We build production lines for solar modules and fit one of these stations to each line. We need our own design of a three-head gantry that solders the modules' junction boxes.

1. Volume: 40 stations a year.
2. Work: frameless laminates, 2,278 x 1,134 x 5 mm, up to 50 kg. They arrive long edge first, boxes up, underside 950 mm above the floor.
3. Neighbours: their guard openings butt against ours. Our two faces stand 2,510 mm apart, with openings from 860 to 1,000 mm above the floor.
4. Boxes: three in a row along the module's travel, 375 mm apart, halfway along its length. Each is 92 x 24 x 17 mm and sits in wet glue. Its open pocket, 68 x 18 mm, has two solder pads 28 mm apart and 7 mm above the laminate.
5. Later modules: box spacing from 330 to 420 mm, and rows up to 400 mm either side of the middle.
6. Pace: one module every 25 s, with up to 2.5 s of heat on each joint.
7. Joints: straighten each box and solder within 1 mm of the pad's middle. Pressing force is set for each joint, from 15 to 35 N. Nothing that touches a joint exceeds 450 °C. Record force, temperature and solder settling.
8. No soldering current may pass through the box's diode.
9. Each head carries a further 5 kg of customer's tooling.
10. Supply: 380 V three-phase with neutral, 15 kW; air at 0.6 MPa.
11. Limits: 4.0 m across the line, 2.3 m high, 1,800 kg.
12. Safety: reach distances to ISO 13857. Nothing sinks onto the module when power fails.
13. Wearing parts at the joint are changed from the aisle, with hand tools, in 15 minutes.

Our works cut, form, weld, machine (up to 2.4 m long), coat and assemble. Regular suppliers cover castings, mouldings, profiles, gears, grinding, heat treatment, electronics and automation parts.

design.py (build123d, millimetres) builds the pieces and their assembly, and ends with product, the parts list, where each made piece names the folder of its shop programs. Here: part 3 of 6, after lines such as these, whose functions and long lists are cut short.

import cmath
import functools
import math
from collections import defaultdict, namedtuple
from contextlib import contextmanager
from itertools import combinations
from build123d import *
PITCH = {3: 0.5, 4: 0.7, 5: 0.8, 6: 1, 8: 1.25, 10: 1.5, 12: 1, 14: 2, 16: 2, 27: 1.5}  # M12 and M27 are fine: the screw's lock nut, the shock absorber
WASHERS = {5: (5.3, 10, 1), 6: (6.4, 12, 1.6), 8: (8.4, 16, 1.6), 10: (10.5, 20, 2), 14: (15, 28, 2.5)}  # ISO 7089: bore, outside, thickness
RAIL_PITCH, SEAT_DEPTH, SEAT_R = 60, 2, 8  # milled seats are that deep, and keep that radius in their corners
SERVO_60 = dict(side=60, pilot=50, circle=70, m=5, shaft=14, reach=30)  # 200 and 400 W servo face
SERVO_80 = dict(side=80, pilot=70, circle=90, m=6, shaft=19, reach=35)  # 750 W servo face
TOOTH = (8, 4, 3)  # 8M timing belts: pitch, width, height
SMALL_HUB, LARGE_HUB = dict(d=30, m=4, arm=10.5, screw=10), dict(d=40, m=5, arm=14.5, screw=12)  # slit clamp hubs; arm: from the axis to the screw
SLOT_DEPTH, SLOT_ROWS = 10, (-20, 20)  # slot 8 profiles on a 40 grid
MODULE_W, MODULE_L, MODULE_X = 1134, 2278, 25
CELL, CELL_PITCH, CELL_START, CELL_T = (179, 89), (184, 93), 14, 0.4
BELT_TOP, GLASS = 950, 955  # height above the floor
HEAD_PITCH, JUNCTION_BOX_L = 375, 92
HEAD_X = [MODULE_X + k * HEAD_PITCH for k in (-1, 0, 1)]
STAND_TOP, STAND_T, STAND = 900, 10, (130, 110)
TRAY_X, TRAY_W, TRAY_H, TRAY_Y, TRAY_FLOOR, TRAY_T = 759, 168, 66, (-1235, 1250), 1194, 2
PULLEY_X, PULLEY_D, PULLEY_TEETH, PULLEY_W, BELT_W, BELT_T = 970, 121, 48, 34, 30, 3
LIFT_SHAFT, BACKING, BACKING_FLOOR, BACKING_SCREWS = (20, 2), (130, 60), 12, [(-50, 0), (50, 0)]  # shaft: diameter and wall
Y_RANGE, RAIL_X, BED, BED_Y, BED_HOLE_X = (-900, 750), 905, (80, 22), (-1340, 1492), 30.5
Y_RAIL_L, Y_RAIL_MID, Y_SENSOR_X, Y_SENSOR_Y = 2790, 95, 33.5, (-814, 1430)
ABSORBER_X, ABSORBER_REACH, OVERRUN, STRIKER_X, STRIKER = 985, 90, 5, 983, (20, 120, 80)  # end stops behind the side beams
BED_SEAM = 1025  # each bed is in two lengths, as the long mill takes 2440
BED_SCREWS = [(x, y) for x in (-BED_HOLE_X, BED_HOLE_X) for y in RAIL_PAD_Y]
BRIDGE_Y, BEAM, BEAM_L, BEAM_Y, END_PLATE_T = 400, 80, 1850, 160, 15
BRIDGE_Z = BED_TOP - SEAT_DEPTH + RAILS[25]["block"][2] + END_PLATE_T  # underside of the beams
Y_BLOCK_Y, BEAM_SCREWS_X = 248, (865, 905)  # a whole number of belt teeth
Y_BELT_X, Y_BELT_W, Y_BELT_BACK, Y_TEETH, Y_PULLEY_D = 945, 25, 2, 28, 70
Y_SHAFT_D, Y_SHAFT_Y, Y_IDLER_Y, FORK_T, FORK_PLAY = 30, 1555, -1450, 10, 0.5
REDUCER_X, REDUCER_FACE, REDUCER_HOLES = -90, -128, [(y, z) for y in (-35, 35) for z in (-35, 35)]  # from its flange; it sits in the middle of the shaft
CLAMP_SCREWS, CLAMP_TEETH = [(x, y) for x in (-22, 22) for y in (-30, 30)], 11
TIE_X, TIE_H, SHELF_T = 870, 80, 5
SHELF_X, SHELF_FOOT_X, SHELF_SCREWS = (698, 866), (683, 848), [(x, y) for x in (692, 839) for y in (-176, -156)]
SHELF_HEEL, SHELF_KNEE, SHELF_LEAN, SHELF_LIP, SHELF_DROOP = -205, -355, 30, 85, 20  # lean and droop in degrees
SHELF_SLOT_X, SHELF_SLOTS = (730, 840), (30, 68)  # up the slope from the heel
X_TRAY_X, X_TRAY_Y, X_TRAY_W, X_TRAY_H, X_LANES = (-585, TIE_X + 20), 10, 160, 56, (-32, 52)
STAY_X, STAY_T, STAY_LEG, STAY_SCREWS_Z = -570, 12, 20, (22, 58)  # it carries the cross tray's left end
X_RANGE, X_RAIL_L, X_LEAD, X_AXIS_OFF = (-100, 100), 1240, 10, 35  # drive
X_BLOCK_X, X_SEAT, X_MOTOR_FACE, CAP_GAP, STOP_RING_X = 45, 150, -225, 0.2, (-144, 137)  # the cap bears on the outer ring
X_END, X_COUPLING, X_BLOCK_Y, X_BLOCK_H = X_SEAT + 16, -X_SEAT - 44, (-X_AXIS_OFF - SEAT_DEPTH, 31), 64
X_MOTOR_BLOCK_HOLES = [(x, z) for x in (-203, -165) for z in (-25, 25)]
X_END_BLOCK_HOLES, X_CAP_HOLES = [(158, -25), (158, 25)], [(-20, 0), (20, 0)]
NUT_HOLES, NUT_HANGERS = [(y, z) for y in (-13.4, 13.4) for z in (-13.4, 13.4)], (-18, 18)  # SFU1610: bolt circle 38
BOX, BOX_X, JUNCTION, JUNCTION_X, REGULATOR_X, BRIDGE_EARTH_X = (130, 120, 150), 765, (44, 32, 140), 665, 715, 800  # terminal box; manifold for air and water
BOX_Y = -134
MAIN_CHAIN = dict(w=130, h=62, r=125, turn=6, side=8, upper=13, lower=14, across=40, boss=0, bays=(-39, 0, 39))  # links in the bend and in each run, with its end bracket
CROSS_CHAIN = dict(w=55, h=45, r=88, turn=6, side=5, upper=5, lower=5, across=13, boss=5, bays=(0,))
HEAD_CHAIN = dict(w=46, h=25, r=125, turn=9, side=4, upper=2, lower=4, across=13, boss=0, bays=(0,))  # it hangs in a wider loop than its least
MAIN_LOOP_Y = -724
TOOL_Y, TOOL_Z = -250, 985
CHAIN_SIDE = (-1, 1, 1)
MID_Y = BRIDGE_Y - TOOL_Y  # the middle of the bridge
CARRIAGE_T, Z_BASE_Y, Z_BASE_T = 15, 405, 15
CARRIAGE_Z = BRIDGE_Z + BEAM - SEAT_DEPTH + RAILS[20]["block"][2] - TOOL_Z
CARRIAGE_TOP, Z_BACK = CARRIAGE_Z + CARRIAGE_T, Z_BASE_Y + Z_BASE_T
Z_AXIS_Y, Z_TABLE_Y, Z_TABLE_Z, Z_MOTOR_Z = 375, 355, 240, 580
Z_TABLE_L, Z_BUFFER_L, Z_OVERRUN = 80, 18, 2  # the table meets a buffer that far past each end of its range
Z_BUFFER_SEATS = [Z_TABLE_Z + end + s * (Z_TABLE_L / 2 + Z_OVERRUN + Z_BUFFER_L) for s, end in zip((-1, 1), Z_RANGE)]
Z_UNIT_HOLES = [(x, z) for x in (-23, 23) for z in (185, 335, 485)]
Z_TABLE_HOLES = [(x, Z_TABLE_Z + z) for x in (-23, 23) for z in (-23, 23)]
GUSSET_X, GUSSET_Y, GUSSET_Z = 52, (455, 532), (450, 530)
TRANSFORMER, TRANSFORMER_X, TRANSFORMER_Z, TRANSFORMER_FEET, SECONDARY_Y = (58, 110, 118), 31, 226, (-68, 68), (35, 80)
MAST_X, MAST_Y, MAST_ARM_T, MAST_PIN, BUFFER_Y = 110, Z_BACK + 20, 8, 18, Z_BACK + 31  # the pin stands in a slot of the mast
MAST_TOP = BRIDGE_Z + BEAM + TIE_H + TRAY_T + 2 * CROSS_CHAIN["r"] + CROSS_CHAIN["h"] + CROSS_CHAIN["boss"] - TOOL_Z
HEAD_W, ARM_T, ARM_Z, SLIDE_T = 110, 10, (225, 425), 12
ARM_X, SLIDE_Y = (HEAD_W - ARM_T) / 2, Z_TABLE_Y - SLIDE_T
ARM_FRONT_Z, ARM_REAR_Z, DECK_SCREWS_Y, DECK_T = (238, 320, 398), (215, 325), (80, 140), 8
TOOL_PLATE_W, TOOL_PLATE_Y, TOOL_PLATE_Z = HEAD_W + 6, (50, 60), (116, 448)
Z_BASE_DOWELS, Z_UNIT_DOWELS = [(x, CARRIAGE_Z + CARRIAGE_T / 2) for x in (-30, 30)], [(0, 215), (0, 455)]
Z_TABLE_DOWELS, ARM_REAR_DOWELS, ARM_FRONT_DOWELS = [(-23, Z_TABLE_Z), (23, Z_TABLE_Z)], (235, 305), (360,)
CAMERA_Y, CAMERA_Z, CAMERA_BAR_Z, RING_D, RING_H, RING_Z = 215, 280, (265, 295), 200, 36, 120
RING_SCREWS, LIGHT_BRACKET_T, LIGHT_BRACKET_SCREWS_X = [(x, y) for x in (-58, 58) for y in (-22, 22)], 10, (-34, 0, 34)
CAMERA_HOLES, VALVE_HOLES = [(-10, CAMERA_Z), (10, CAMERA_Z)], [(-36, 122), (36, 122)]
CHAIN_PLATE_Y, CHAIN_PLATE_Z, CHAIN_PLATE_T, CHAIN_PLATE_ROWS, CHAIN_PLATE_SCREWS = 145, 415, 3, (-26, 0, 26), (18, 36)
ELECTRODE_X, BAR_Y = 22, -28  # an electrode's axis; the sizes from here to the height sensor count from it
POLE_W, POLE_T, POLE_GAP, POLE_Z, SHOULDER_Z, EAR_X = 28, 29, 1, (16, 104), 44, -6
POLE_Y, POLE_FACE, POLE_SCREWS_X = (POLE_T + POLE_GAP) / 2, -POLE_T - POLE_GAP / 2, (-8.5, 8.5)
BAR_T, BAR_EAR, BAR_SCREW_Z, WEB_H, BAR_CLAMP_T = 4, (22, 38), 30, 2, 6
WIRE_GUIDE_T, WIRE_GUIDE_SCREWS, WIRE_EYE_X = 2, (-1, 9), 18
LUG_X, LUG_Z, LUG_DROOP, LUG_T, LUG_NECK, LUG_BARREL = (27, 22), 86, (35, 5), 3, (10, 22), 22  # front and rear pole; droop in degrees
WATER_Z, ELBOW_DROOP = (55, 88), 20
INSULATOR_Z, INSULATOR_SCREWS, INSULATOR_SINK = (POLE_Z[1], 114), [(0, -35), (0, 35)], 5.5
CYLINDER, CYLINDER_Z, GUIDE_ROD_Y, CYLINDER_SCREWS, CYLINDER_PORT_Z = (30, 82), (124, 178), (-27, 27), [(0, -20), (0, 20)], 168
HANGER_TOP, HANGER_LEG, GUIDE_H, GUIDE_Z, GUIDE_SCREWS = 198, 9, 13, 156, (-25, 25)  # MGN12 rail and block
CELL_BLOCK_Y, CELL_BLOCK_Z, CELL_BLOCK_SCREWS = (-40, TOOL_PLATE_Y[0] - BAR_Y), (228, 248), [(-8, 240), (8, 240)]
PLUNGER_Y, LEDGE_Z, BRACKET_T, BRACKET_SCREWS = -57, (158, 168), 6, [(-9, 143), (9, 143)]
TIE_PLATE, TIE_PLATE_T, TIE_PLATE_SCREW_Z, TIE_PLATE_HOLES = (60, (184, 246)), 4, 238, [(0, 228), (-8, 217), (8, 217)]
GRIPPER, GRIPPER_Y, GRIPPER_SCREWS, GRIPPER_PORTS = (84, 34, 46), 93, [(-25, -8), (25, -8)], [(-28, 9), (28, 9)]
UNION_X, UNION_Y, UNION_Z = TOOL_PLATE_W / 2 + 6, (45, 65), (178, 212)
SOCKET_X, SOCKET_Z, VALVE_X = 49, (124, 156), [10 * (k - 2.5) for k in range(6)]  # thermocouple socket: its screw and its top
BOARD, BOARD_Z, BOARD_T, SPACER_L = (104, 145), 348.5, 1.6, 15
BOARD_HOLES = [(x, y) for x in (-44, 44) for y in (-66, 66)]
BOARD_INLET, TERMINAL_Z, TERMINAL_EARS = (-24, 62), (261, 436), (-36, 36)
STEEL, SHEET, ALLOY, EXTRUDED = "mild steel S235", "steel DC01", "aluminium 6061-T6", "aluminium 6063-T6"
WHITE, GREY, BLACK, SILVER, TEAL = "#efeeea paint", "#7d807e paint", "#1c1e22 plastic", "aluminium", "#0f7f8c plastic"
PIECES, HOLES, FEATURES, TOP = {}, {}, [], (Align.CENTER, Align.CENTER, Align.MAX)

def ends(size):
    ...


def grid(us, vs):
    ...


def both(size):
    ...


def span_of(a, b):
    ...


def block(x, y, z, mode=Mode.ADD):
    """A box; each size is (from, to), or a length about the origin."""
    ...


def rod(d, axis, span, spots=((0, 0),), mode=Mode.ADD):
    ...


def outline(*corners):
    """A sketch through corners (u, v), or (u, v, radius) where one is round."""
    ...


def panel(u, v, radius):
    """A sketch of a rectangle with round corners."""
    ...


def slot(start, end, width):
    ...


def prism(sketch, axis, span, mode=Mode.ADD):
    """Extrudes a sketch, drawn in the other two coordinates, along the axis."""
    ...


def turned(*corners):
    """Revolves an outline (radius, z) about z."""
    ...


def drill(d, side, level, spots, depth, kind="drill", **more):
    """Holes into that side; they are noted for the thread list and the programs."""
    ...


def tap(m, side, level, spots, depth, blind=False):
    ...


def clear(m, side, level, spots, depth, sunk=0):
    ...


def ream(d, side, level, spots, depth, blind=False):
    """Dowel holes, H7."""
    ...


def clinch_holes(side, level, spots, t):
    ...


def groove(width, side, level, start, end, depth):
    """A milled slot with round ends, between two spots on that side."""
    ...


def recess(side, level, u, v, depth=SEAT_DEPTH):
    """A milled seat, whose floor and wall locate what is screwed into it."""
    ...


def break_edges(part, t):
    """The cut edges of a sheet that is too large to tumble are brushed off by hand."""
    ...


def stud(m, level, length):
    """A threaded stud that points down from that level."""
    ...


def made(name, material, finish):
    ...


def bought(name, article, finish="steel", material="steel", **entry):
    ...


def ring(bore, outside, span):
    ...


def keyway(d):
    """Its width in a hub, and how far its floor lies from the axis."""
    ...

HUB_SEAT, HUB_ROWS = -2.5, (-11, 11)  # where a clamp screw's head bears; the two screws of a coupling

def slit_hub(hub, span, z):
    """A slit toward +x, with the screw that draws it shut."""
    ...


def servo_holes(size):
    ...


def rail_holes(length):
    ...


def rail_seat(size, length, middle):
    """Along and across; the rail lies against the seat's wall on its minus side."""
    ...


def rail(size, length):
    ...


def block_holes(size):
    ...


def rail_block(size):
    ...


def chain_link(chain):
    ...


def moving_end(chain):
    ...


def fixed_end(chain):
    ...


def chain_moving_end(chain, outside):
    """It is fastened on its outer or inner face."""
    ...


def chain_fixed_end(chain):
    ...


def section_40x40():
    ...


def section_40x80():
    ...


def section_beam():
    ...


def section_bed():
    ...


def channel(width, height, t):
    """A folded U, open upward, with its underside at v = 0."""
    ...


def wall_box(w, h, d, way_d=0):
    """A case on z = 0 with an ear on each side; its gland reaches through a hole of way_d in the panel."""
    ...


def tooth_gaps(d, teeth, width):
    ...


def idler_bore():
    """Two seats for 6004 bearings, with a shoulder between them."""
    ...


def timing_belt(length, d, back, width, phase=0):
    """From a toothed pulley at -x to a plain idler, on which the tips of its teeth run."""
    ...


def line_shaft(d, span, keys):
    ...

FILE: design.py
@made("Backing block", "acetal (POM)", "white plastic")
def make_backing_block():
    """It bears the glass under a junction box, level with the balls."""
    high = BELT_TOP - STAND_TOP
    with BuildPart() as part:
        prism(panel(*BACKING, 6), "z", (0, high))
        clear(6, "+z", high, BACKING_SCREWS, high)
        drill(WASHERS[6][1] + 1, "+z", high, BACKING_SCREWS, high - BACKING_FLOOR, "sink")
    return part.part


# ================================================================ the work
@bought("Module", "solar module laminate 2278 x 1134 x 5", "#e9ecf4 plastic", "glass", grams=26000, prop=True)
def make_module():
    with BuildPart() as part:
        block(MODULE_W, MODULE_L, (BELT_TOP - GLASS, -CELL_T))
    return part.part


@bought("Cell string", "string of twelve half cells", "#1b2a4d plastic", "glass", grams=110, prop=True)
def make_cell_string():  # the cells lie on top of the laminate, not in it
    with BuildPart() as part:
        with BuildSketch():
            with Locations(*[(0, CELL_START + CELL[1] / 2 + k * CELL_PITCH[1]) for k in range(12)]):
                RectangleRounded(*CELL, 3)
            with Locations(*[(x, CELL_START + 6 * CELL_PITCH[1]) for x in both(45)]):
                Rectangle(1, 11 * CELL_PITCH[1])  # ribbons
        extrude(amount=-CELL_T)
    return part.part


@bought("Junction box", "split junction box with two terminals", BLACK, "PC", grams=30, prop=True)
def make_junction_box():
    with BuildPart() as part:
        prism(panel(JUNCTION_BOX_L, 24, 3), "z", (-CELL_T, 17))
        block(68, 18, (7, 17), Mode.SUBTRACT)
    return part.part


# ================================================================ bridge axis
Y_GUIDE = "profile rail guide HGR25, 2790 long, with two sealed blocks"
X_GUIDE = "profile rail guide HGR20, 1240 long, with six sealed blocks"
Y_RAIL_SCREWS, X_RAIL_SCREWS = rail_holes(Y_RAIL_L), rail_holes(X_RAIL_L)
STRIKER_SCREWS = grid([STRIKER_X - RAIL_X], (-45, 0, 45))
Y_KEYS = (-Y_BELT_X - 9, 0, Y_BELT_X + 9)


def rail_bed(near, far):
    def on_it(spots):
        return [(x, y) for x, y in spots if near < y < far]

    top, (along, across) = BED[1] / 2, rail_seat(25, Y_RAIL_L, Y_RAIL_MID)
    with BuildPart() as part:
        prism(section_bed(), "y", (near, far))
        recess("+z", top, across, (max(along[0], near - 2 * SEAT_R), far + 2 * SEAT_R))
        drill(7, "+z", top, on_it(BED_SCREWS), BED[1])
        tap(6, "+z", top - SEAT_DEPTH, on_it((0, Y_RAIL_MID + y) for y in Y_RAIL_SCREWS), 14, blind=True)
        tap(4, "+z", top, on_it(grid([-Y_SENSOR_X], Y_SENSOR_Y)), 7.5, blind=True)
    return part.part


@made("Rail bed", EXTRUDED, SILVER)
def make_rail_bed():
    return rail_bed(BED_Y[0], BED_SEAM)


@made("Rear rail bed", EXTRUDED, SILVER)
def make_rear_rail_bed():
    return rail_bed(BED_SEAM, BED_Y[1])


@bought("Y rail", Y_GUIDE, "#5a5d62 paint", grams=8000)
def make_y_rail():
    return rail(25, Y_RAIL_L)


@bought("Y rail block", Y_GUIDE, "#44474b paint", grams=450)
def make_y_rail_block():
    return rail_block(25)


@bought("Shock absorber", "self-compensating shock absorber M27 x 1.5, stroke 25, 147 J, with lock nut", "blackened steel", grams=390)
def make_shock_absorber():
    tip = -ABSORBER_REACH
    with BuildPart() as part:
        with BuildSketch():
            RegularPolygon(16, 6, major_radius=False)
        extrude(amount=8)
        rod(27, "z", (8, 60))
        stud(27, 0, -tip - 35)
        rod(8, "z", (tip + 10, tip + 35))
        rod(16, "z", (tip, tip + 10))
    return part.part


@made("Striker", ALLOY, SILVER)
def make_striker():
    with BuildPart() as part:
        block(STRIKER[0], STRIKER[1], (-STRIKER[2], 0))
        tap(8, "+z", 0, [(0, y) for _, y in STRIKER_SCREWS], 18, blind=True)
    return part.part


@made("Y shaft", "steel C45", "steel")
def make_y_shaft():
    return line_shaft(Y_SHAFT_D, 2 * (Y_BELT_X + 35), Y_KEYS)


@bought("Y pulley", "timing belt pulley 8M, 28 teeth, for a 25 mm belt, bore 30 with keyway", "steel", grams=950)
def make_y_pulley():
    r, w, bore, hub, (wide, floor) = Y_PULLEY_D / 2, PULLEY_W / 2, Y_SHAFT_D / 2, 27, keyway(Y_SHAFT_D)
    with BuildPart() as part:
        turned((bore, -w), (r + 3, -w), (r + 3, 3 - w), (r, 3 - w), (r, w - 3), (r + 3, w - 3), (r + 3, w), (hub, w), (hub, w + 18), (bore, w + 18))
        tooth_gaps(Y_PULLEY_D, Y_TEETH, 2 * w - 6)
        block(wide, (-floor, 0), (-w, w + 18), Mode.SUBTRACT)
        tap(8, "+y", hub, [(0, w + 9)], 14)
        tap(8, "+x", hub, [(0, w + 9)], 14)
    return part.part


@made("Y idler", ALLOY, SILVER)
def make_y_idler():
    flange, r, w = Y_PULLEY_D / 2 + 3, Y_PULLEY_D / 2 - TOOTH[2], PULLEY_W / 2
    with BuildPart() as part:
        turned((flange, -w), (flange, 3 - w), (r, 3 - w), (r, w - 3), (flange, w - 3), (flange, w), *idler_bore())
    return part.part


Y_BELT_MID = (Y_SHAFT_Y + Y_IDLER_Y) / 2


@bought("Y belt", "steel-corded polyurethane timing belt 8M, 25 wide, 6232 long", TEAL, "rubber", grams=900)
def make_y_belt():  # its two ends meet between the clamps; it is drawn endless
    return timing_belt(Y_SHAFT_Y - Y_IDLER_Y, Y_PULLEY_D, Y_BELT_BACK, Y_BELT_W, (Y_BELT_MID - BRIDGE_Y) % TOOTH[0])


REDUCER = "right-angle planetary reducer 90, 10:1, 80 N m, clamp hub 19, hollow output 30 with keyway"
REDUCER_HUB_Z, REDUCER_LOCK_X = REDUCER_FACE + 24, REDUCER_X - 54


@bought("Y reducer", REDUCER, SILVER, "aluminium", grams=3300)
def make_y_reducer():
    axis = [(REDUCER_X, 0)]
    with BuildPart() as part:
        block((REDUCER_X - 45, REDUCER_X + 45), 90, 90)
        rod(64, "x", (REDUCER_X + 45, -14))
        prism(panel(90, 90, 8), "x", (-14, 0))
        rod(76, "z", (REDUCER_FACE + 14, -45), axis)
        block((REDUCER_X - 40, REDUCER_X + 40), 80, (REDUCER_FACE, REDUCER_FACE + 14))
        rod(42.1, "x", (REDUCER_X - 45, 0), mode=Mode.SUBTRACT)
        rod(70.1, "x", (REDUCER_X + 15.95, REDUCER_X + 30.05), mode=Mode.SUBTRACT)
        rod(30.1, "z", (REDUCER_FACE, 0), axis, Mode.SUBTRACT)
        rod(56.1, "z", (-80.05, -59.95), axis, Mode.SUBTRACT)
        drill(46, "-z", REDUCER_FACE, axis, 38)
        drill(SERVO_80["pilot"], "-z", REDUCER_FACE, axis, 3.5)
        drill(10, "-y", -40, [(REDUCER_X + LARGE_HUB["arm"], REDUCER_HUB_Z)], 32)
        tap(6, "-z", REDUCER_FACE, [(REDUCER_X + x, y) for x, y in servo_holes(SERVO_80)], 14)
        tap(6, "+x", 0, REDUCER_HOLES, 14)
    return part.part


@bought("Y reducer input", REDUCER, grams=600)
def make_y_reducer_input():
    bore, hub, mouth, socket = SERVO_80["shaft"] / 2, LARGE_HUB["d"] / 2, REDUCER_FACE + 6, REDUCER_FACE + SERVO_80["reach"] + 1
    with BuildPart() as part:
        turned((bore, mouth), (hub, mouth), (hub, socket + 1), (15, socket + 1), (15, -80), (28, -80), (28, -60), (12, -60), (12, -22), (0, -22), (0, socket), (bore, socket))
        slit_hub(LARGE_HUB, (mouth, socket - 3), REDUCER_HUB_Z)
    return part.part


@bought("Y reducer output", REDUCER, grams=950)
def make_y_reducer_output():
    span, (wide, floor) = (REDUCER_X - 62, -4), keyway(Y_SHAFT_D)
    with BuildPart() as part:
        rod(42, "x", span)
        rod(70, "x", (REDUCER_X + 16, REDUCER_X + 30))
        rod(Y_SHAFT_D, "x", span, mode=Mode.SUBTRACT)
        block(span, wide, (-floor, 0), Mode.SUBTRACT)
        tap(5, "+z", 21, [(REDUCER_LOCK_X, 0)], 7)
        tap(5, "-y", -21, [(REDUCER_LOCK_X, 0)], 7)
    return part.part


# ================================================================ bridge, about the middle of its underside
END_PLATE_BLOCK_SCREWS = [(x, y + at) for at in both(Y_BLOCK_Y) for x, y in block_holes(25)]
END_PLATE_BEAM_SCREWS = [(x - RAIL_X, y + at) for at in both(BEAM_Y) for x, y in grid(BEAM_SCREWS_X, SLOT_ROWS)]
END_PLATE_DOWELS = [(x - RAIL_X, y) for x, y in grid(BEAM_SCREWS_X, both(BEAM_Y))]  # reamed once the bridge is square
END_PLATE_CLAMP_SCREWS = [(Y_BELT_X - RAIL_X + x, y + at) for at in both(Y_BLOCK_Y) for x, y in CLAMP_SCREWS]


@made("Bridge end plate", ALLOY, SILVER)
def make_bridge_end_plate():
    with BuildPart() as part:
        prism(panel((-55, 88), 2 * Y_BLOCK_Y + 90, 5), "z", (-END_PLATE_T, 0))
        prism(panel((-30, 45), 190, 12), "z", (-END_PLATE_T, 0), Mode.SUBTRACT)
        clear(6, "+z", 0, END_PLATE_BLOCK_SCREWS, END_PLATE_T, sunk=6.5)
        clear(8, "+z", 0, END_PLATE_BEAM_SCREWS + STRIKER_SCREWS, END_PLATE_T)
        tap(5, "+z", 0, END_PLATE_CLAMP_SCREWS, END_PLATE_T)
        ream(8, "-z", -END_PLATE_T, END_PLATE_DOWELS, END_PLATE_T)
    return part.part


@made("Belt clamp", STEEL, "#c9a83c paint")
def make_belt_clamp():
    (pitch, wide, high), half = TOOTH, Y_BELT_W / 2 + 0.5
    gap = half + 3
    with BuildPart() as part:
        prism(outline((-55, 0), (-gap, 0), (-gap, Y_BELT_BACK), (gap, Y_BELT_BACK), (gap, 0), (30, 0), (30, 16), (-55, 16)), "y", CLAMP_TEETH * pitch + 2)
        for y in [(k - CLAMP_TEETH // 2) * pitch for k in range(CLAMP_TEETH)]:
            groove(wide + 1, "-z", Y_BELT_BACK, (-half, y), (half, y), high + 0.3)  # one for each tooth that it holds
        for x, y in CLAMP_SCREWS:
            groove(6, "+z", 16, (x, y - pitch / 2), (x, y + pitch / 2), 16)  # a tooth's pitch of room to square the bridge
    return part.part

def bridge_beam(middle, drives):
    """Slots toward -y; middle: of its rail; drives: (x, hand) of the cross drives on its plain face."""
    half, wall = BEAM / 2, 10
    ends_x, floor = [s * x for s in both(1) for x in BEAM_SCREWS_X], half - SEAT_DEPTH
    prism(section_beam(), "x", BEAM_L)
    recess("+z", half, *rail_seat(20, X_RAIL_L, middle))
    for at, hand in drives:
        for low, high in ((X_MOTOR_FACE, -X_SEAT), (X_SEAT, X_END)):  # the seats line up the screw's two blocks
            recess("+y", half, span_of(at + hand * (low - SEAT_R - 1), at + hand * (high + SEAT_R + 1)), X_BLOCK_H + 0.1)
    tap(5, "+z", floor, [(middle + x, 0) for x in X_RAIL_SCREWS], wall)
    tap(6, "+y", floor, [(at + hand * x, z) for at, hand in drives for x, z in X_MOTOR_BLOCK_HOLES + X_END_BLOCK_HOLES], 15)
    tap(8, "-z", -half, grid(ends_x, SLOT_ROWS), 14)
    tap(8, "+z", half, grid(both(TIE_X), [0]), wall + 2)
    ream(8, "-z", -half, grid(ends_x, [0]), wall)


@made("Front beam", EXTRUDED, SILVER)
def make_front_beam():
    with BuildPart() as part:
        bridge_beam(MODULE_X, [(HEAD_X[0], 1), (HEAD_X[2], -1)])
        tap(4, "+z", BEAM / 2, grid([BOX_X + x for x in both(BOX[0] / 2 + 8)], [BOX_Y + BEAM_Y]) + grid([JUNCTION_X], both(JUNCTION[0] / 2 + 8)), 10)
        tap(6, "+z", BEAM / 2, [(x, y + BEAM_Y) for x, y in SHELF_SCREWS], 12)
        tap(4, "-y", -BEAM / 2, grid([REGULATOR_X - 30, REGULATOR_X + 30], [0]), 16)
        tap(6, "-y", -BEAM / 2, [(BRIDGE_EARTH_X, 0)], 16)
    return part.part


@made("Rear beam", EXTRUDED, SILVER)
def make_rear_beam():
    with BuildPart() as part:
        bridge_beam(-MODULE_X, [(-HEAD_X[1], 1)])
        tap(6, "+y", BEAM / 2, [(-STAY_X, z - BEAM / 2) for z in STAY_SCREWS_Z], 12)
    return part.part


X_TRAY_SCREWS_Y = (X_TRAY_Y - 40, X_TRAY_Y + 40)


@made("Bridge tie", EXTRUDED, SILVER)
def make_bridge_tie():
    floor = TIE_H / 2 - SLOT_DEPTH
    with BuildPart() as part:
        prism(section_40x80(), "y", 2 * BEAM_Y + BEAM)
        clear(8, "+z", TIE_H / 2, grid([0], both(BEAM_Y)), TIE_H)
        tap(6, "+z", floor, grid([0], X_TRAY_SCREWS_Y), 14, blind=True)
    return part.part


@bought("Profile cap", "end cap for a 40 x 80 profile", BLACK, "PA6", grams=15)
def make_profile_cap():  # the ribs that grip the profile are left off
    with BuildPart() as part:
        prism(panel(40, TIE_H, 3), "y", (-4, 0))
        prism(panel(30, 15, 3), "y", (0, 12))
    return part.part


def cross_chain_place(k):
    """The middle of head k's loop on the bridge, and the way that its runs point."""
    hand = CHAIN_SIDE[k]
    x = HEAD_X[k] + hand * (MAST_X - moving_end(CROSS_CHAIN)[0][0])
    return x, X_LANES[k % 2], hand


CROSS_TRAY_NUTS = [(x + hand * u, y - X_TRAY_Y) for x, y, hand in map(cross_chain_place, range(3)) for u, _ in fixed_end(CROSS_CHAIN)]
CROSS_PORT, CROSS_PORT_AT = (190, 36), ((JUNCTION_X + BOX_X) / 2 + 18, 30)  # cable entry


@made("Cross tray", SHEET, WHITE)
def make_cross_tray():
    with BuildPart() as part:
        prism(channel(X_TRAY_W, X_TRAY_H, TRAY_T), "x", X_TRAY_X)
        prism(Pos(*CROSS_PORT_AT) * panel(*CROSS_PORT, 12), "y", (-X_TRAY_W / 2, TRAY_T - X_TRAY_W / 2), Mode.SUBTRACT)
        clear(6, "+z", TRAY_T, [(x, y - X_TRAY_Y) for x, y in grid((STAY_X, TIE_X), X_TRAY_SCREWS_Y)], TRAY_T)
        clinch_holes("+z", TRAY_T, CROSS_TRAY_NUTS, TRAY_T)
        break_edges(part, TRAY_T)
    return part.part


@made("Tray stay", ALLOY, SILVER)
def make_tray_stay():
    back, top, tip = BEAM_Y - BEAM / 2, BEAM + TIE_H, X_TRAY_SCREWS_Y[0] - 20
    with BuildPart() as part:
        prism(outline((back, 8), (back, top, 5), (tip, top, 3), (tip, top - 22, 5), (back - STAY_LEG, top - 45, 20), (back - STAY_LEG, 8, 3)), "x", STAY_T)
        clear(6, "-y", back - STAY_LEG, grid([0], STAY_SCREWS_Z), STAY_LEG)
        tap(6, "+z", top, grid([0], X_TRAY_SCREWS_Y), 12, blind=True)
    return part.part


SHELF_CHAIN_SCREWS = [(TRAY_X + y, MAIN_LOOP_Y - BRIDGE_Y + x) for x, y in moving_end(MAIN_CHAIN)]


def folded(spine, t):
    """The section of a strip that is folded along these corners (u + jv), with its thickness on their right."""
    runs = [(b - a) / abs(b - a) for a, b in zip(spine, spine[1:])]
    left, right = [], []
    for corner, before, after in zip(spine, runs[:1] + runs, runs + runs[-1:]):
        turn = cmath.phase(after / before)
        other = corner - 1j * t * (before + after) / (1 + math.cos(turn))
        radii = [(), ()] if before == after else [(t,), (2 * t,)] if turn > 0 else [(2 * t,), (t,)]
        left.append((corner.real, corner.imag, *radii[0]))
        right.append((other.real, other.imag, *radii[1]))
    return outline(*left, *reversed(right))


@made("Chain shelf", STEEL, WHITE)
def make_chain_shelf():
    """A foot on the front beam, a slotted web that leans forward, the shelf for the chain's moving end, and a lip."""
    t, lean, droop, heel = SHELF_T, math.radians(SHELF_LEAN), math.radians(SHELF_DROOP), complex(SHELF_HEEL, BEAM)
    brow, knee, back = heel + TIE_H * complex(-math.tan(lean), 1), complex(SHELF_KNEE, BEAM + TIE_H), BEAM / 2 - BEAM_Y
    web = Plane((0, SHELF_HEEL, BEAM), x_dir=(1, 0, 0), z_dir=(0, -math.cos(lean), -math.sin(lean)))
    with BuildPart() as part:
        prism(folded([complex(back, BEAM), heel, brow, knee, knee - cmath.rect(SHELF_LIP, droop)], t), "x", SHELF_X)
        prism(outline((SHELF_X[0], back), (SHELF_FOOT_X[0], back, 4), (SHELF_FOOT_X[0], SHELF_HEEL + 18, 4), (SHELF_X[0], SHELF_HEEL + 18)), "z", (BEAM, BEAM + t))
        extrude(web * outline(*[(x, v) for x, vs in ((SHELF_FOOT_X[1], (12, -BEAM)), (SHELF_X[1], (-BEAM, 12))) for v in vs]), -2 * BEAM, mode=Mode.SUBTRACT)  # room for the tie
        break_edges(part, t)
        for v in SHELF_SLOTS:
            extrude(web * slot(*grid(SHELF_SLOT_X, [v]), 7), -t, mode=Mode.SUBTRACT)  # for cable ties
        clear(6, "+z", BEAM + t, SHELF_SCREWS, t)
        drill(t, "+z", BEAM + t, grid([BOX_X + x for x in both(BOX[0] / 2 + 8)], [BOX_Y]), t)
        tap(5, "+z", BEAM + TIE_H + t, SHELF_CHAIN_SCREWS, t)
    return part.part


@bought("Bridge terminal box", "terminal box 130 x 120 x 150 with power terminals, a field bus station 24 V for the heads' inputs and outputs, and split cable entries", WHITE, "PC", grams=1600)
def make_bridge_terminal_box():
    with BuildPart() as part:
        wall_box(*BOX)
    return part.part


@bought("Bridge manifold", "manifold for air, cooling water and its return, three ways of four push-in ports", "#e6e6e2 paint", "aluminium", grams=420)
def make_bridge_manifold():
    with BuildPart() as part:
        wall_box(*JUNCTION)
    return part.part


@bought("Force regulator", "electro-pneumatic regulator 24 V, 0.01 to 0.5 MPa, with gauge", BLACK, "aluminium", grams=320)
def make_force_regulator():
    with BuildPart() as part:
        wall_box(44, 44, 36)
        rod(26, "y", (22, 38), [(0, 20)])
        rod(30, "z", (36, 50))
    return part.part


MAIN_CARRIER = "cable chain 62 x 130, radius 125, with dividers and end brackets"
CROSS_CARRIER = "cable chain 45 x 55, radius 88, with end brackets"
HEAD_CARRIER = "cable chain 25 x 46, radius 125, with end brackets"
CHAIN_BLACK = "#30353c plastic"


@bought("Main chain link", MAIN_CARRIER, CHAIN_BLACK, "PA6-GF30", grams=145)
def make_main_chain_link():
    return chain_link(MAIN_CHAIN)


@bought("Main chain fixed end", MAIN_CARRIER, CHAIN_BLACK, "PA6-GF30", grams=110)
def make_main_chain_fixed_end():
    return chain_fixed_end(MAIN_CHAIN)


@bought("Main chain moving end", MAIN_CARRIER, CHAIN_BLACK, "PA6-GF30", grams=110)
def make_main_chain_moving_end():
    return chain_moving_end(MAIN_CHAIN, outside=False)


@bought("Cross chain link", CROSS_CARRIER, BLACK, "PA6-GF30", grams=46)
def make_cross_chain_link():
    return chain_link(CROSS_CHAIN)


@bought("Cross chain fixed end", CROSS_CARRIER, BLACK, "PA6-GF30", grams=40)
def make_cross_chain_fixed_end():
    return chain_fixed_end(CROSS_CHAIN)


@bought("Cross chain moving end", CROSS_CARRIER, BLACK, "PA6-GF30", grams=40)
def make_cross_chain_moving_end():
    return chain_moving_end(CROSS_CHAIN, outside=True)


@bought("Head chain link", HEAD_CARRIER, BLACK, "PA6-GF30", grams=17)
def make_head_chain_link():
    return chain_link(HEAD_CHAIN)


@bought("Head chain fixed end", HEAD_CARRIER, BLACK, "PA6-GF30", grams=14)
def make_head_chain_fixed_end():
    return chain_fixed_end(HEAD_CHAIN)


@bought("Head chain moving end", HEAD_CARRIER, BLACK, "PA6-GF30", grams=14)
def make_head_chain_moving_end():
    return chain_moving_end(HEAD_CHAIN, outside=True)


# ================================================================ cross drive, about the nut; the beam lies at -y
BALL_SCREW = "ball screw 16 x 10 with flanged nut SFU1610, ends machined"


@bought("X rail", X_GUIDE, "#5a5d62 paint", grams=2750)
def make_x_rail():
    return rail(20, X_RAIL_L)


@bought("X rail block", X_GUIDE, "#44474b paint", grams=300)
def make_x_rail_block():
    return rail_block(20)


@bought("X ball screw", BALL_SCREW, grams=500)
def make_x_ball_screw():
    with BuildPart() as part:
        rod(16, "x", 2 * X_SEAT)
        rod(12, "x", (-X_SEAT - 24, X_SEAT + 12))
        rod(10, "x", (-X_SEAT - 42, -X_SEAT))
        FEATURES.append(dict(kind="stud", d=12, at=Vector(-X_SEAT - 15, 0, 0), along=Vector(-1, 0, 0), depth=9))
    return part.part


@bought("X ball nut", BALL_SCREW, grams=190)
def make_x_ball_nut():
    with BuildPart() as part:
        rod(27.98, "x", (-10, 25))
        rod(48, "x", (-20, -10))
        rod(16.05, "x", (-20, 25), mode=Mode.SUBTRACT)
        clear(5, "-x", -20, NUT_HOLES, 10)
    return part.part


@bought("Stop ring", "polyurethane stop ring 15.5 x 28 x 12", "#b58a2a plastic", "rubber", grams=6)
def make_stop_ring():
    return ring(15.5, 28, (0, 12))


@made("Nut bracket", ALLOY, SILVER)
def make_nut_bracket():
    top = CARRIAGE_Z + TOOL_Z - BRIDGE_Z - BEAM / 2
    with BuildPart() as part:
        prism(outline((-28, -26, 10), (28, -26, 10), (28, top), (-28, top)), "x", 20)
        drill(28, "+x", 10, [(0, 0)], 20, "bore")
        tap(5, "+x", 10, NUT_HOLES, 20)
        tap(6, "+z", top, grid([0], NUT_HANGERS), 14, blind=True)
    return part.part


@made("X motor block", ALLOY, SILVER)
def make_x_motor_block():
    face = -X_SEAT - CAP_GAP
    with BuildPart() as part:
        block((X_MOTOR_FACE, face), X_BLOCK_Y, X_BLOCK_H)
        drill(23, "+x", face, [(0, 0)], 21)
        drill(28, "+x", face, [(0, 0)], 16 - CAP_GAP, "bore")
        drill(36, "-x", X_MOTOR_FACE, [(0, 0)], -X_MOTOR_FACE - X_SEAT - 20, "sink")
        drill(SERVO_60["pilot"], "-x", X_MOTOR_FACE, [(0, 0)], 3.5, "bore")
        drill(10, "+y", X_BLOCK_Y[1], [(X_COUPLING + x, -SMALL_HUB["arm"]) for x in HUB_ROWS], 24)  # they reach the coupling's screws
        tap(5, "-x", X_MOTOR_FACE, servo_holes(SERVO_60), 10, blind=True)
        tap(4, "+x", face, X_CAP_HOLES, 10, blind=True)
        clear(6, "+y", X_BLOCK_Y[1], X_MOTOR_BLOCK_HOLES, X_BLOCK_Y[1] - X_BLOCK_Y[0])
    return part.part


@made("Bearing cap", STEEL, "zinc steel")
def make_bearing_cap():
    with BuildPart() as part:
        prism(panel(54, 36, 8), "x", (0, 4))
        drill(23, "+x", 4, [(0, 0)], 4)
        clear(4, "+x", 4, X_CAP_HOLES, 4)
    return part.part


@made("X end block", ALLOY, SILVER)
def make_x_end_block():
    with BuildPart() as part:
        block((X_SEAT, X_END), X_BLOCK_Y, X_BLOCK_H)
        drill(28, "+x", X_END, [(0, 0)], X_END - X_SEAT, "bore")
        clear(6, "+y", X_BLOCK_Y[1], X_END_BLOCK_HOLES, X_BLOCK_Y[1] - X_BLOCK_Y[0])
    return part.part


# ================================================================ carriage and vertical axis, about the tool point
CARRIAGE_BLOCK_SCREWS = [(x + u, MID_Y + y + v) for x, y in grid(both(X_BLOCK_X), both(BEAM_Y)) for u, v in block_holes(20)]
NUT_Y = BEAM_Y - BEAM / 2 - X_AXIS_OFF
CARRIAGE_EDGE_SCREWS = grid(both(GUSSET_X), [CARRIAGE_Z + CARRIAGE_T / 2])


@made("Carriage plate", ALLOY, SILVER)
def make_carriage_plate():
    right = [(64, Z_BACK), (76, Z_BACK + 4, 10), (MAST_X + 20, Z_BACK + 4, 4), (MAST_X + 20, MAST_Y + 22, 4), (80, MAST_Y + 22, 10), (80, MID_Y + BEAM_Y + 28, 8)]
    with BuildPart() as part:
        prism(outline(*right, *[(-x, *rest) for x, *rest in reversed(right)]), "z", (CARRIAGE_Z, CARRIAGE_TOP))
        prism(panel(110, (MID_Y - 48, MID_Y + 48), 14), "z", (CARRIAGE_Z, CARRIAGE_TOP), Mode.SUBTRACT)
        clear(5, "+z", CARRIAGE_TOP, CARRIAGE_BLOCK_SCREWS + grid(both(GUSSET_X), GUSSET_Y), CARRIAGE_T)
        clear(6, "+z", CARRIAGE_TOP, [(0, MID_Y + y + v) for y in both(NUT_Y) for v in NUT_HANGERS], CARRIAGE_T)
        clear(8, "+z", CARRIAGE_TOP, grid(both(MAST_X), [MAST_Y]), CARRIAGE_T)
        tap(6, "-y", Z_BACK, CARRIAGE_EDGE_SCREWS, 14, blind=True)
        ream(6, "-y", Z_BACK, Z_BASE_DOWELS, 11, blind=True)
        ream(8, "+z", CARRIAGE_TOP, grid(both(MAST_X - MAST_PIN), [MAST_Y]), CARRIAGE_T)
        tap(6, "+x", MAST_X + 20, [(BUFFER_Y, CARRIAGE_Z + CARRIAGE_T / 2)], 12, blind=True)
        tap(6, "-x", -MAST_X - 20, [(BUFFER_Y, CARRIAGE_Z + CARRIAGE_T / 2)], 12, blind=True)
    return part.part


@made("Gusset", ALLOY, SILVER)
def make_gusset():
    far, top = GUSSET_Y[1] + 13, GUSSET_Z[1] + 15
    with BuildPart() as part:
        prism(outline((Z_BACK, CARRIAGE_TOP), (far, CARRIAGE_TOP), (far, CARRIAGE_TOP + 22, 5), (Z_BACK + 22, top, 5), (Z_BACK, top)), "x", ARM_T)
        tap(5, "-z", CARRIAGE_TOP, grid([0], GUSSET_Y), 13, blind=True)
        tap(5, "-y", Z_BACK, grid([0], GUSSET_Z), 13, blind=True)
    return part.part


@made("Z base", ALLOY, SILVER)
def make_z_base():
    with BuildPart() as part:
        prism(panel(124, (145, 560), 5), "y", (Z_BASE_Y, Z_BACK))
        tap(6, "-y", Z_BASE_Y, Z_UNIT_HOLES, Z_BASE_T)
        tap(5, "-y", Z_BASE_Y, grid(both(TRANSFORMER_X), [TRANSFORMER_Z + z for z in TRANSFORMER_FEET]), Z_BASE_T)
        ream(6, "-y", Z_BASE_Y, Z_BASE_DOWELS + Z_UNIT_DOWELS, Z_BASE_T)
        clear(6, "-y", Z_BASE_Y, CARRIAGE_EDGE_SCREWS, Z_BASE_T)
        clear(5, "-y", Z_BASE_Y, grid(both(GUSSET_X), GUSSET_Z), Z_BASE_T)
    return part.part


Z_UNIT = "ball screw slide 86 wide, 16 x 5 screw, stroke 150, integral ball guide and end buffers, with a round and a slotted dowel hole in base and table"


def dowel_seats(side, level, first, second):
    """The round hole locates, and the slot clocks."""
    play = (Vector(second) - Vector(first)).normalized()
    ream(6, side, level, [first], 10)
    groove(6, side, level, tuple(Vector(second) - play)[:2], tuple(Vector(second) + play)[:2], 10)


@bought("Z slide rail", Z_UNIT, "#c4c6ca paint", grams=3700)
def make_z_slide_rail():
    axis, (low, high) = [(0, Z_AXIS_Y)], Z_BUFFER_SEATS
    with BuildPart() as part:
        block(86, (Z_AXIS_Y - 2, Z_BASE_Y), (low, 510))
        block(62.1, (Z_AXIS_Y - 2, Z_BASE_Y - 10), (low, 510), Mode.SUBTRACT)
        block(68.1, (Z_AXIS_Y + 4.97, Z_AXIS_Y + 13.03), (low, 510), Mode.SUBTRACT)  # ball tracks
        block(86, (Z_TABLE_Y + 7, Z_BASE_Y), (low - 12, low))
        block(86, (Z_TABLE_Y + 7, Z_BASE_Y), (high, high + 12))  # stop plate behind the upper buffer
        rod(18, "z", (high, high + 12), axis, Mode.SUBTRACT)
        block(80, (Z_TABLE_Y + 3, Z_BASE_Y), (510, Z_MOTOR_Z - 10))
        block(80, (Z_AXIS_Y - 30, Z_BASE_Y), (Z_MOTOR_Z - 10, Z_MOTOR_Z))
        block(40, (Z_TABLE_Y, Z_AXIS_Y + 20), (525, Z_MOTOR_Z - 10), Mode.SUBTRACT)  # the coupling's window
        rod(10.05, "z", (160, 525), axis, Mode.SUBTRACT)
        rod(26.05, "z", (512.97, 522.03), axis, Mode.SUBTRACT)  # angular contact pair
        drill(36, "+z", Z_MOTOR_Z, axis, 10)
        drill(SERVO_60["pilot"], "+z", Z_MOTOR_Z, axis, 3.5)
        tap(5, "+z", Z_MOTOR_Z, [(x, Z_AXIS_Y + y) for x, y in servo_holes(SERVO_60)], 10)
        clear(6, "-y", Z_BASE_Y - 10, Z_UNIT_HOLES, 10, sunk=6.5)
        dowel_seats("+y", Z_BASE_Y, *Z_UNIT_DOWELS)
    return part.part


@bought("Z slide block", Z_UNIT, grams=900)
def make_z_slide_block():
    span = (Z_TABLE_Z - Z_TABLE_L / 2, Z_TABLE_Z + Z_TABLE_L / 2)
    with BuildPart() as part:
        block(62, (Z_TABLE_Y, Z_BASE_Y - 11), span)
        block(68, (Z_AXIS_Y + 5, Z_AXIS_Y + 13), span)
        rod(16.05, "z", span, [(0, Z_AXIS_Y)], Mode.SUBTRACT)
        tap(6, "-y", Z_TABLE_Y, Z_TABLE_HOLES, 12)
        dowel_seats("-y", Z_TABLE_Y, *Z_TABLE_DOWELS)
    return part.part


@bought("Z slide buffer", Z_UNIT, "#b58a2a plastic", "rubber", grams=12)
def make_z_slide_buffer():  # polyurethane, 90 Shore A, bonded to its plate by the slide's maker
    with BuildPart() as part:
        block(30, (Z_TABLE_Y + 7, Z_BASE_Y - 10), (0, Z_BUFFER_L))
        rod(18, "z", (0, Z_BUFFER_L), [(0, Z_AXIS_Y)], Mode.SUBTRACT)
    return part.part


@bought("Z ball screw", Z_UNIT, grams=500)
def make_z_ball_screw():
    axis = [(0, Z_AXIS_Y)]
    with BuildPart() as part:
        rod(10, "z", (161, Z_MOTOR_Z - 33), axis)
        rod(16, "z", (171, 509), axis)
        rod(26, "z", (513, 522), axis)
    return part.part


@bought("Heat transformer", "pulse heat transformer 350 VA, 380 V to 2 V, 500 A at 12 % duty, with thermal cut-out", "#8c2f35 paint", grams=3400)
def make_heat_transformer():  # one for each hot bar, so that no voltage stands between the two tips
    w, deep, high = TRANSFORMER
    with BuildPart() as part:
        prism(panel(w, high, 6), "y", (Z_BACK, Z_BACK + deep))
        block(24, (Z_BACK, Z_BACK + 5), 2 * TRANSFORMER_FEET[1] + 16)
        rod(24, "x", (w / 2, w / 2 + 24), [(Z_BACK + y, 0) for y in SECONDARY_Y])  # secondary terminals
        clear(5, "+y", Z_BACK + 5, grid([0], TRANSFORMER_FEET), 5)
    return part.part


HEAD_LOOP = (MAST_Y - 20 - HEAD_CHAIN["h"] / 2 - HEAD_CHAIN["r"], CHAIN_PLATE_Z + CHAIN_PLATE_ROWS[2] - moving_end(HEAD_CHAIN)[0][0])  # y, z


@made("Mast", EXTRUDED, SILVER)
def make_mast():
    with BuildPart() as part:
        prism(section_40x40(), "z", (CARRIAGE_TOP, MAST_TOP))
        tap(8, "+z", MAST_TOP, [(0, 0)], 20)
        tap(8, "-z", CARRIAGE_TOP, [(0, 0)], 20)
        tap(4, "-y", SLOT_DEPTH - 20, [(0, HEAD_LOOP[1] + x) for x, _ in fixed_end(HEAD_CHAIN)], 20)
    return part.part


def mast_arm_screws(lane):
    return [(0, MID_Y + lane + y - MAST_Y) for _, y in moving_end(CROSS_CHAIN)]


@made("Mast arm", ALLOY, SILVER)
def make_mast_arm():
    with BuildPart() as part:
        prism(panel(40, (-16, MID_Y + X_LANES[1] - MAST_Y + 21), 4), "z", (0, MAST_ARM_T))
        clear(8, "+z", MAST_ARM_T, [(0, 0)], MAST_ARM_T)
        ream(8, "+z", MAST_ARM_T, [(0, MAST_PIN)], MAST_ARM_T)
        clear(4, "+z", MAST_ARM_T, mast_arm_screws(X_LANES[0]) + mast_arm_screws(X_LANES[1]), MAST_ARM_T)
    return part.part


# ================================================================ head
@made("Slide plate", ALLOY, SILVER)
def make_slide_plate():
    with BuildPart() as part:
        prism(panel(HEAD_W + 6, (190, 350), 4), "y", (SLIDE_Y, Z_TABLE_Y))
        clear(6, "-y", SLIDE_Y, Z_TABLE_HOLES, SLIDE_T)
        clear(5, "-y", SLIDE_Y, grid(both(ARM_X), ARM_REAR_Z), SLIDE_T)
        ream(6, "-y", SLIDE_Y, Z_TABLE_DOWELS, SLIDE_T)
        ream(5, "+y", Z_TABLE_Y, grid(both(ARM_X), ARM_REAR_DOWELS), SLIDE_T)
    return part.part


CAMERA_BAR_Y = (CAMERA_Y + 14.5, CAMERA_Y + 24.5)
CAMERA_BAR_SCREWS = grid([sum(CAMERA_BAR_Y) / 2], CAMERA_BAR_Z)


@made("Head arm", ALLOY, SILVER)
def make_head_arm():
    front, (low, high), t = TOOL_PLATE_Y[1], ARM_Z, ARM_T
    with BuildPart() as part:
        prism(outline((front, low), (SLIDE_Y, 190), (SLIDE_Y, 350), (300, high, 10), (front, high)), "x", t)
        prism(panel((95, 205), (250, 385), 16), "x", t, Mode.SUBTRACT)
        prism(panel((258, 312), (230, 350), 16), "x", t, Mode.SUBTRACT)
        clear(5, "+x", t / 2, CAMERA_BAR_SCREWS, t)
        tap(5, "+x", t / 2, [(CHAIN_PLATE_Y + y, CHAIN_PLATE_Z) for y in CHAIN_PLATE_SCREWS], t)
        tap(5, "-y", front, grid([0], ARM_FRONT_Z), 12, blind=True)
        tap(5, "+y", SLIDE_Y, grid([0], ARM_REAR_Z), 11, blind=True)
        ream(5, "-y", front, grid([0], ARM_FRONT_DOWELS), 11, blind=True)
        ream(5, "+y", SLIDE_Y, grid([0], ARM_REAR_DOWELS), 9, blind=True)
        tap(5, "+z", high, grid([0], DECK_SCREWS_Y), 11, blind=True)
    return part.part


@made("Camera bar", ALLOY, SILVER)
def make_camera_bar():
    half = ARM_X - ARM_T / 2
    with BuildPart() as part:
        block(2 * half, CAMERA_BAR_Y, (CAMERA_Z - 25, CAMERA_Z + 25))
        tap(5, "+x", half, CAMERA_BAR_SCREWS, 12, blind=True)
        tap(5, "-x", -half, CAMERA_BAR_SCREWS, 12, blind=True)
        clear(3, "+y", CAMERA_BAR_Y[1], CAMERA_HOLES, 10)
    return part.part


@bought("Camera", "GigE camera 29 x 29, 5 megapixel, 24 V 3 W, with 16 mm C-mount lens", BLACK, "aluminium", grams=170)
def make_camera():
    with BuildPart() as part:
        block(29, (CAMERA_Y - 14.5, CAMERA_Y + 14.5), (CAMERA_Z - 21, CAMERA_Z + 21))
        rod(28, "z", (CAMERA_Z - 35, CAMERA_Z - 21), [(0, CAMERA_Y)])
        rod(33, "z", (CAMERA_Z - 75, CAMERA_Z - 35), [(0, CAMERA_Y)])
        tap(3, "+y", CAMERA_Y + 14.5, CAMERA_HOLES, 8)
    return part.part


@bought("Ring light", "LED ring light 200 x 36, red, 24 V 14 W", "#4a4a44 paint", "aluminium", grams=700)
def make_ring_light():
    r = RING_D / 2
    fins = [corner for z in (-32, -28, -24, -9, -5) for corner in ((r, z), (r - 3, z), (r - 3, z + 2), (r, z + 2))]
    with BuildPart() as part:
        turned((40, 0), (40, -8), (80, -8), (94, -RING_H), (r, -RING_H), *fins, (r, 0))
        tap(5, "+z", 0, RING_SCREWS, 8)
    return part.part


LIGHT_BRACKET_SCREWS = grid(LIGHT_BRACKET_SCREWS_X, [RING_Z + LIGHT_BRACKET_T / 2])


@made("Light bracket", ALLOY, SILVER)
def make_light_bracket():
    """The claws' gripper hangs under its root, and the ring light under its fork."""
    root, top, t = TOOL_PLATE_Y[1], RING_Z + LIGHT_BRACKET_T, LIGHT_BRACKET_T
    right = [(GRIPPER[0] / 2, root), (GRIPPER[0] / 2, 135, 15), (70, 170, 10), (70, CAMERA_Y + 34, 5), (44, CAMERA_Y + 34, 5), (44, CAMERA_Y - 44, 40)]
    with BuildPart() as part:
        prism(outline(*right, *[(-x, *rest) for x, *rest in reversed(right)]), "z", (RING_Z, top))
        prism(Pos(0, GRIPPER_Y) * slot(*GRIPPER_PORTS, 12), "z", (RING_Z, top), Mode.SUBTRACT)
        clear(5, "+z", top, [(x, CAMERA_Y + y) for x, y in RING_SCREWS] + [(x, GRIPPER_Y + y) for x, y in GRIPPER_SCREWS], t)
        tap(5, "-y", root, LIGHT_BRACKET_SCREWS, 12, blind=True)
    return part.part


@made("Valve deck", ALLOY, SILVER)
def make_valve_deck():
    with BuildPart() as part:
        prism(panel(HEAD_W + 6, (TOOL_PLATE_Y[1] + 2, 180), 4), "z", (0, DECK_T))
        clear(5, "+z", DECK_T, grid(both(ARM_X), DECK_SCREWS_Y), DECK_T)
        tap(4, "+z", DECK_T, VALVE_HOLES, DECK_T)
    return part.part


HEAD_VALVES = "valve island, six 3/2 solenoid valves 24 V 1 W, each with a plug-in pressure regulator, the middle two of the precision type"


@bought("Head valves", HEAD_VALVES, "#e6e3dc plastic", "aluminium", grams=480)
def make_head_valves():  # from each side: claw, cooling air, electrode
    y = VALVE_HOLES[0][1]
    with BuildPart() as part:
        block(84, (y - 20, y + 20), (0, 8))
        block(60, (y - 35, y + 35), (0, 36))
        with Locations(*[(x, y - 12, 54) for x in VALVE_X]):
            Box(9, 46, 36)
        rod(8, "y", (y - 46, y - 35), grid(VALVE_X, [58]))  # the regulators' knobs
        clear(4, "+z", 8, VALVE_HOLES, 8)
    return part.part


@bought("Head valve coils", HEAD_VALVES, BLACK, "PA6", grams=90)
def make_head_valve_coils():
    y = VALVE_HOLES[0][1]
    with BuildPart() as part:
        block(88, (y + 11, y + 35), (36, 64))
    return part.part


@made("Chain plate", STEEL, WHITE)
def make_chain_plate():
    t, root = CHAIN_PLATE_T, ARM_X + ARM_T / 2
    with BuildPart() as part:
        prism(panel((MAST_X - 30, MAST_X + 30), 80, 3), "y", (-t, 0))
        prism(outline((MAST_X - 30, -t), (MAST_X - 30, 0), (root + t, 0, t), (root + t, 45), (root, 45), (root, -t, 2 * t)), "z", 18)
        clear(4, "-y", -t, grid([MAST_X + x for x in both(HEAD_CHAIN["across"])], CHAIN_PLATE_ROWS), t)
        clear(5, "+x", root + t, grid(CHAIN_PLATE_SCREWS, [0]), t)
    return part.part


TOOL_ARM_SCREWS = grid(both(ARM_X), ARM_FRONT_Z)
SPACER_SPOTS = [(x, BOARD_Z + y) for x, y in BOARD_HOLES]
GUIDE_RAIL_HOLES, GUIDE_BLOCK_HOLES = [(0, GUIDE_Z + z) for z in GUIDE_SCREWS], grid(both(10), [GUIDE_Z + z for z in both(7.5)])
UNION_SCREW = [(sum(UNION_Y) / 2, sum(UNION_Z) / 2)]


def on_both_electrodes(spots):
    return [(at + x, z) for at in both(ELECTRODE_X) for x, z in spots]


@made("Tool plate", ALLOY, SILVER)
def make_tool_plate():
    front, back = TOOL_PLATE_Y
    with BuildPart() as part:
        prism(panel(TOOL_PLATE_W, TOOL_PLATE_Z, 4), "y", TOOL_PLATE_Y)
        clear(5, "-y", front, TOOL_ARM_SCREWS + LIGHT_BRACKET_SCREWS + on_both_electrodes(CELL_BLOCK_SCREWS), back - front)
        tap(4, "-y", front, grid(TERMINAL_EARS, TERMINAL_Z) + grid(both(SOCKET_X), SOCKET_Z[:1]), back - front)
        ream(5, "-y", front, grid(both(ARM_X), ARM_FRONT_DOWELS), back - front)
        tap(3, "-y", front, SPACER_SPOTS + on_both_electrodes(GUIDE_RAIL_HOLES), back - front)
        for side, x in zip(("-x", "+x"), ends(TOOL_PLATE_W)):
            tap(4, side, x, UNION_SCREW, 10, blind=True)
    return part.part


CELL_GUIDE = "miniature rail guide MGN12, 70 long, with one block"


@bought("Cell guide rail", CELL_GUIDE, grams=46)
def make_cell_guide_rail():  # it keeps side loads off the load cell
    wall = CELL_BLOCK_Y[1]
    with BuildPart() as part:
        block(12, (wall - 8, wall), (GUIDE_Z - 35, GUIDE_Z + 35))
        clear(3, "-y", wall - 8, GUIDE_RAIL_HOLES, 8, sunk=4.5)
    return part.part


@bought("Cell guide block", CELL_GUIDE, grams=34)
def make_cell_guide_block():
    wall, span = CELL_BLOCK_Y[1], (GUIDE_Z - 17, GUIDE_Z + 17)
    with BuildPart() as part:
        block(27, (wall - GUIDE_H, wall - 3), span)
        block(12, (wall - 8, wall), span, Mode.SUBTRACT)
        tap(3, "-y", wall - GUIDE_H, GUIDE_BLOCK_HOLES, 4)
    return part.part


@made("Cylinder hanger", ALLOY, SILVER)
def make_cylinder_hanger():
    back, foot, under, front = CELL_BLOCK_Y[1] - GUIDE_H, GUIDE_Z - 16, CYLINDER_Z[1], 3 - CYLINDER[1] / 2
    with BuildPart() as part:
        prism(outline((front, under), (back - HANGER_LEG, under, 6.5), (back - HANGER_LEG, foot), (back, foot), (back, HANGER_TOP), (front, HANGER_TOP)), "x", CYLINDER[0])
        clear(3, "-y", back - HANGER_LEG, GUIDE_BLOCK_HOLES, HANGER_LEG)
        clear(5, "+z", HANGER_TOP, CYLINDER_SCREWS, HANGER_TOP - under)
        tap(5, "+z", HANGER_TOP, [(0, 0)], 10, blind=True)
    return part.part


@bought("Load cell", "miniature tension and compression load cell 200 N with amplifier, 24 V, M5", BLACK, grams=70)
def make_load_cell():
    low, high = HANGER_TOP, CELL_BLOCK_Z[0]
    with BuildPart() as part:
        turned((0, low), (5, low), (5, low + 5), (13, low + 5, 1), (13, high - 2, 1), (6, high - 2), (6, high), (0, high))
        stud(5, low, 8)
        tap(5, "+z", high, [(0, 0)], 8)
    return part.part


@made("Cell block", ALLOY, SILVER)
def make_cell_block():
    low, high = CELL_BLOCK_Z
    with BuildPart() as part:
        block(CYLINDER[0], CELL_BLOCK_Y, CELL_BLOCK_Z)
        clear(5, "+z", high, [(0, 0)], high - low)
        tap(5, "+y", CELL_BLOCK_Y[1], CELL_BLOCK_SCREWS, 12, blind=True)
        tap(4, "-y", CELL_BLOCK_Y[0], [(0, TIE_PLATE_SCREW_Z)], 10, blind=True)
    return part.part


ELECTRODE_SLIDE = "guided air cylinder, bore 16, stroke 15, 0.6 MPa, low friction, spring return 35 N"

@bought("Electrode cylinder", ELECTRODE_SLIDE, "#c9cacd paint", "aluminium", grams=320)
def make_electrode_cylinder():
    (wide, deep), (low, high) = CYLINDER, CYLINDER_Z
    with BuildPart() as part:
        prism(panel(wide, deep, 2), "z", CYLINDER_Z)
        for x, y in grid(ends(wide), both(14)):
            block((x - 3, x + 3), (y - 2, y + 2), CYLINDER_Z, Mode.SUBTRACT)  # switch grooves
        rod(10.05, "z", (low, high - 13), grid([0], GUIDE_ROD_Y), Mode.SUBTRACT)
        rod(8.05, "z", (low, high - 13), mode=Mode.SUBTRACT)
        tap(5, "+z", high, CYLINDER_SCREWS, 11.5)
        tap(5, "+x", wide / 2, [(0, CYLINDER_PORT_Z)], 6)
        for side, y in zip(("-y", "+y"), ends(deep)):
            tap(4, side, y, BRACKET_SCREWS, 8)
    return part.part


@bought("Electrode rod", ELECTRODE_SLIDE, grams=200)
def make_electrode_rod():
    foot, top = INSULATOR_Z[1], CYLINDER_Z[1] - 14
    with BuildPart() as part:
        prism(panel(CYLINDER[0] - 2, CYLINDER[1] - 2, 2), "z", (foot, foot + 8))
        rod(10, "z", (foot + 8, top), grid([0], GUIDE_ROD_Y))
        rod(8, "z", (foot + 8, top))
        tap(4, "-z", foot, INSULATOR_SCREWS, 8)
    return part.part


POLE_SCREWS = grid(POLE_SCREWS_X, both(POLE_Y))


@made("Insulator", "phenolic laminate", "#a9a892 plastic")
def make_insulator():
    """It carries both poles, and on its nose the height sensor's plunger; the screws' heads lie 1.5 under its faces."""
    low, high = INSULATOR_Z
    with BuildPart() as part:
        block(POLE_W + 1, (PLUNGER_Y - 10, CYLINDER[1] / 2 + 1), INSULATOR_Z)
        clear(4, "+z", high, POLE_SCREWS, high - low, sunk=INSULATOR_SINK)
        clear(4, "-z", low, INSULATOR_SCREWS, high - low, sunk=INSULATOR_SINK)
        tap(4, "+z", high, [(0, PLUNGER_Y)], high - low)
    return part.part


def pole(hand, boss):
    """About its own middle. The boss takes the lead; the tongue carries one ear of the hot bar."""
    (low, high), half, chin = POLE_Z, POLE_W / 2, LUG_Z - 14
    corners = [(-half, high), (-half, SHOULDER_Z), (EAR_X, SHOULDER_Z, 5.5), (EAR_X, low), (half, low, 2), (half, chin, 5.5), (boss, chin, 1), (boss, high, 1)]
    prism(outline(*[(hand * x, *rest) for x, *rest in corners]), "y", POLE_T)
    outward = "+x" if hand > 0 else "-x"
    tap(8, outward, hand * boss, [(0, LUG_Z)], 14, blind=True)
    clear(5, outward, hand * half, [(0, BAR_SCREW_Z)], half - EAR_X)
    tap(4, "+z", high, grid(POLE_SCREWS_X, [0]), 9, blind=True)


def front_pole(hand):
    """The cooling water runs down inside it, from the elbow to the link tube."""
    with BuildPart() as part:
        pole(hand, LUG_X[0])
        tap(6, "+z", POLE_Z[1], [(0, 0)], 8)
        drill(6 - PITCH[6], "+z", POLE_Z[1], [(0, 0)], POLE_Z[1] - WATER_Z[0] + 3)
        tap(5, "-y", -POLE_T / 2, grid([0], WATER_Z), 7)
        drill(5 - PITCH[5], "-y", -POLE_T / 2, grid([0], WATER_Z), POLE_T / 2)
        tap(3, "-y", -POLE_T / 2, [(hand * x, BAR_SCREW_Z) for x in WIRE_GUIDE_SCREWS], 7, blind=True)
    return part.part


@made("Left pole", "copper", "copper")
def make_left_pole():
    return front_pole(-1)


@made("Right pole", "copper", "copper")
def make_right_pole():
    return front_pole(1)


@made("Rear pole", "copper", "copper")
def make_rear_pole():
    with BuildPart() as part:
        pole(1, LUG_X[1])
    return part.part


@bought("Water plug", "socket plug M6 with thread sealant", "brass", "brass", grams=1)
def make_water_plug():
    with BuildPart() as part:
        stud(6, 0, 6)
        with BuildSketch():
            RegularPolygon(1.5, 6, major_radius=False)
        extrude(amount=-2.5, mode=Mode.SUBTRACT)
    return part.part
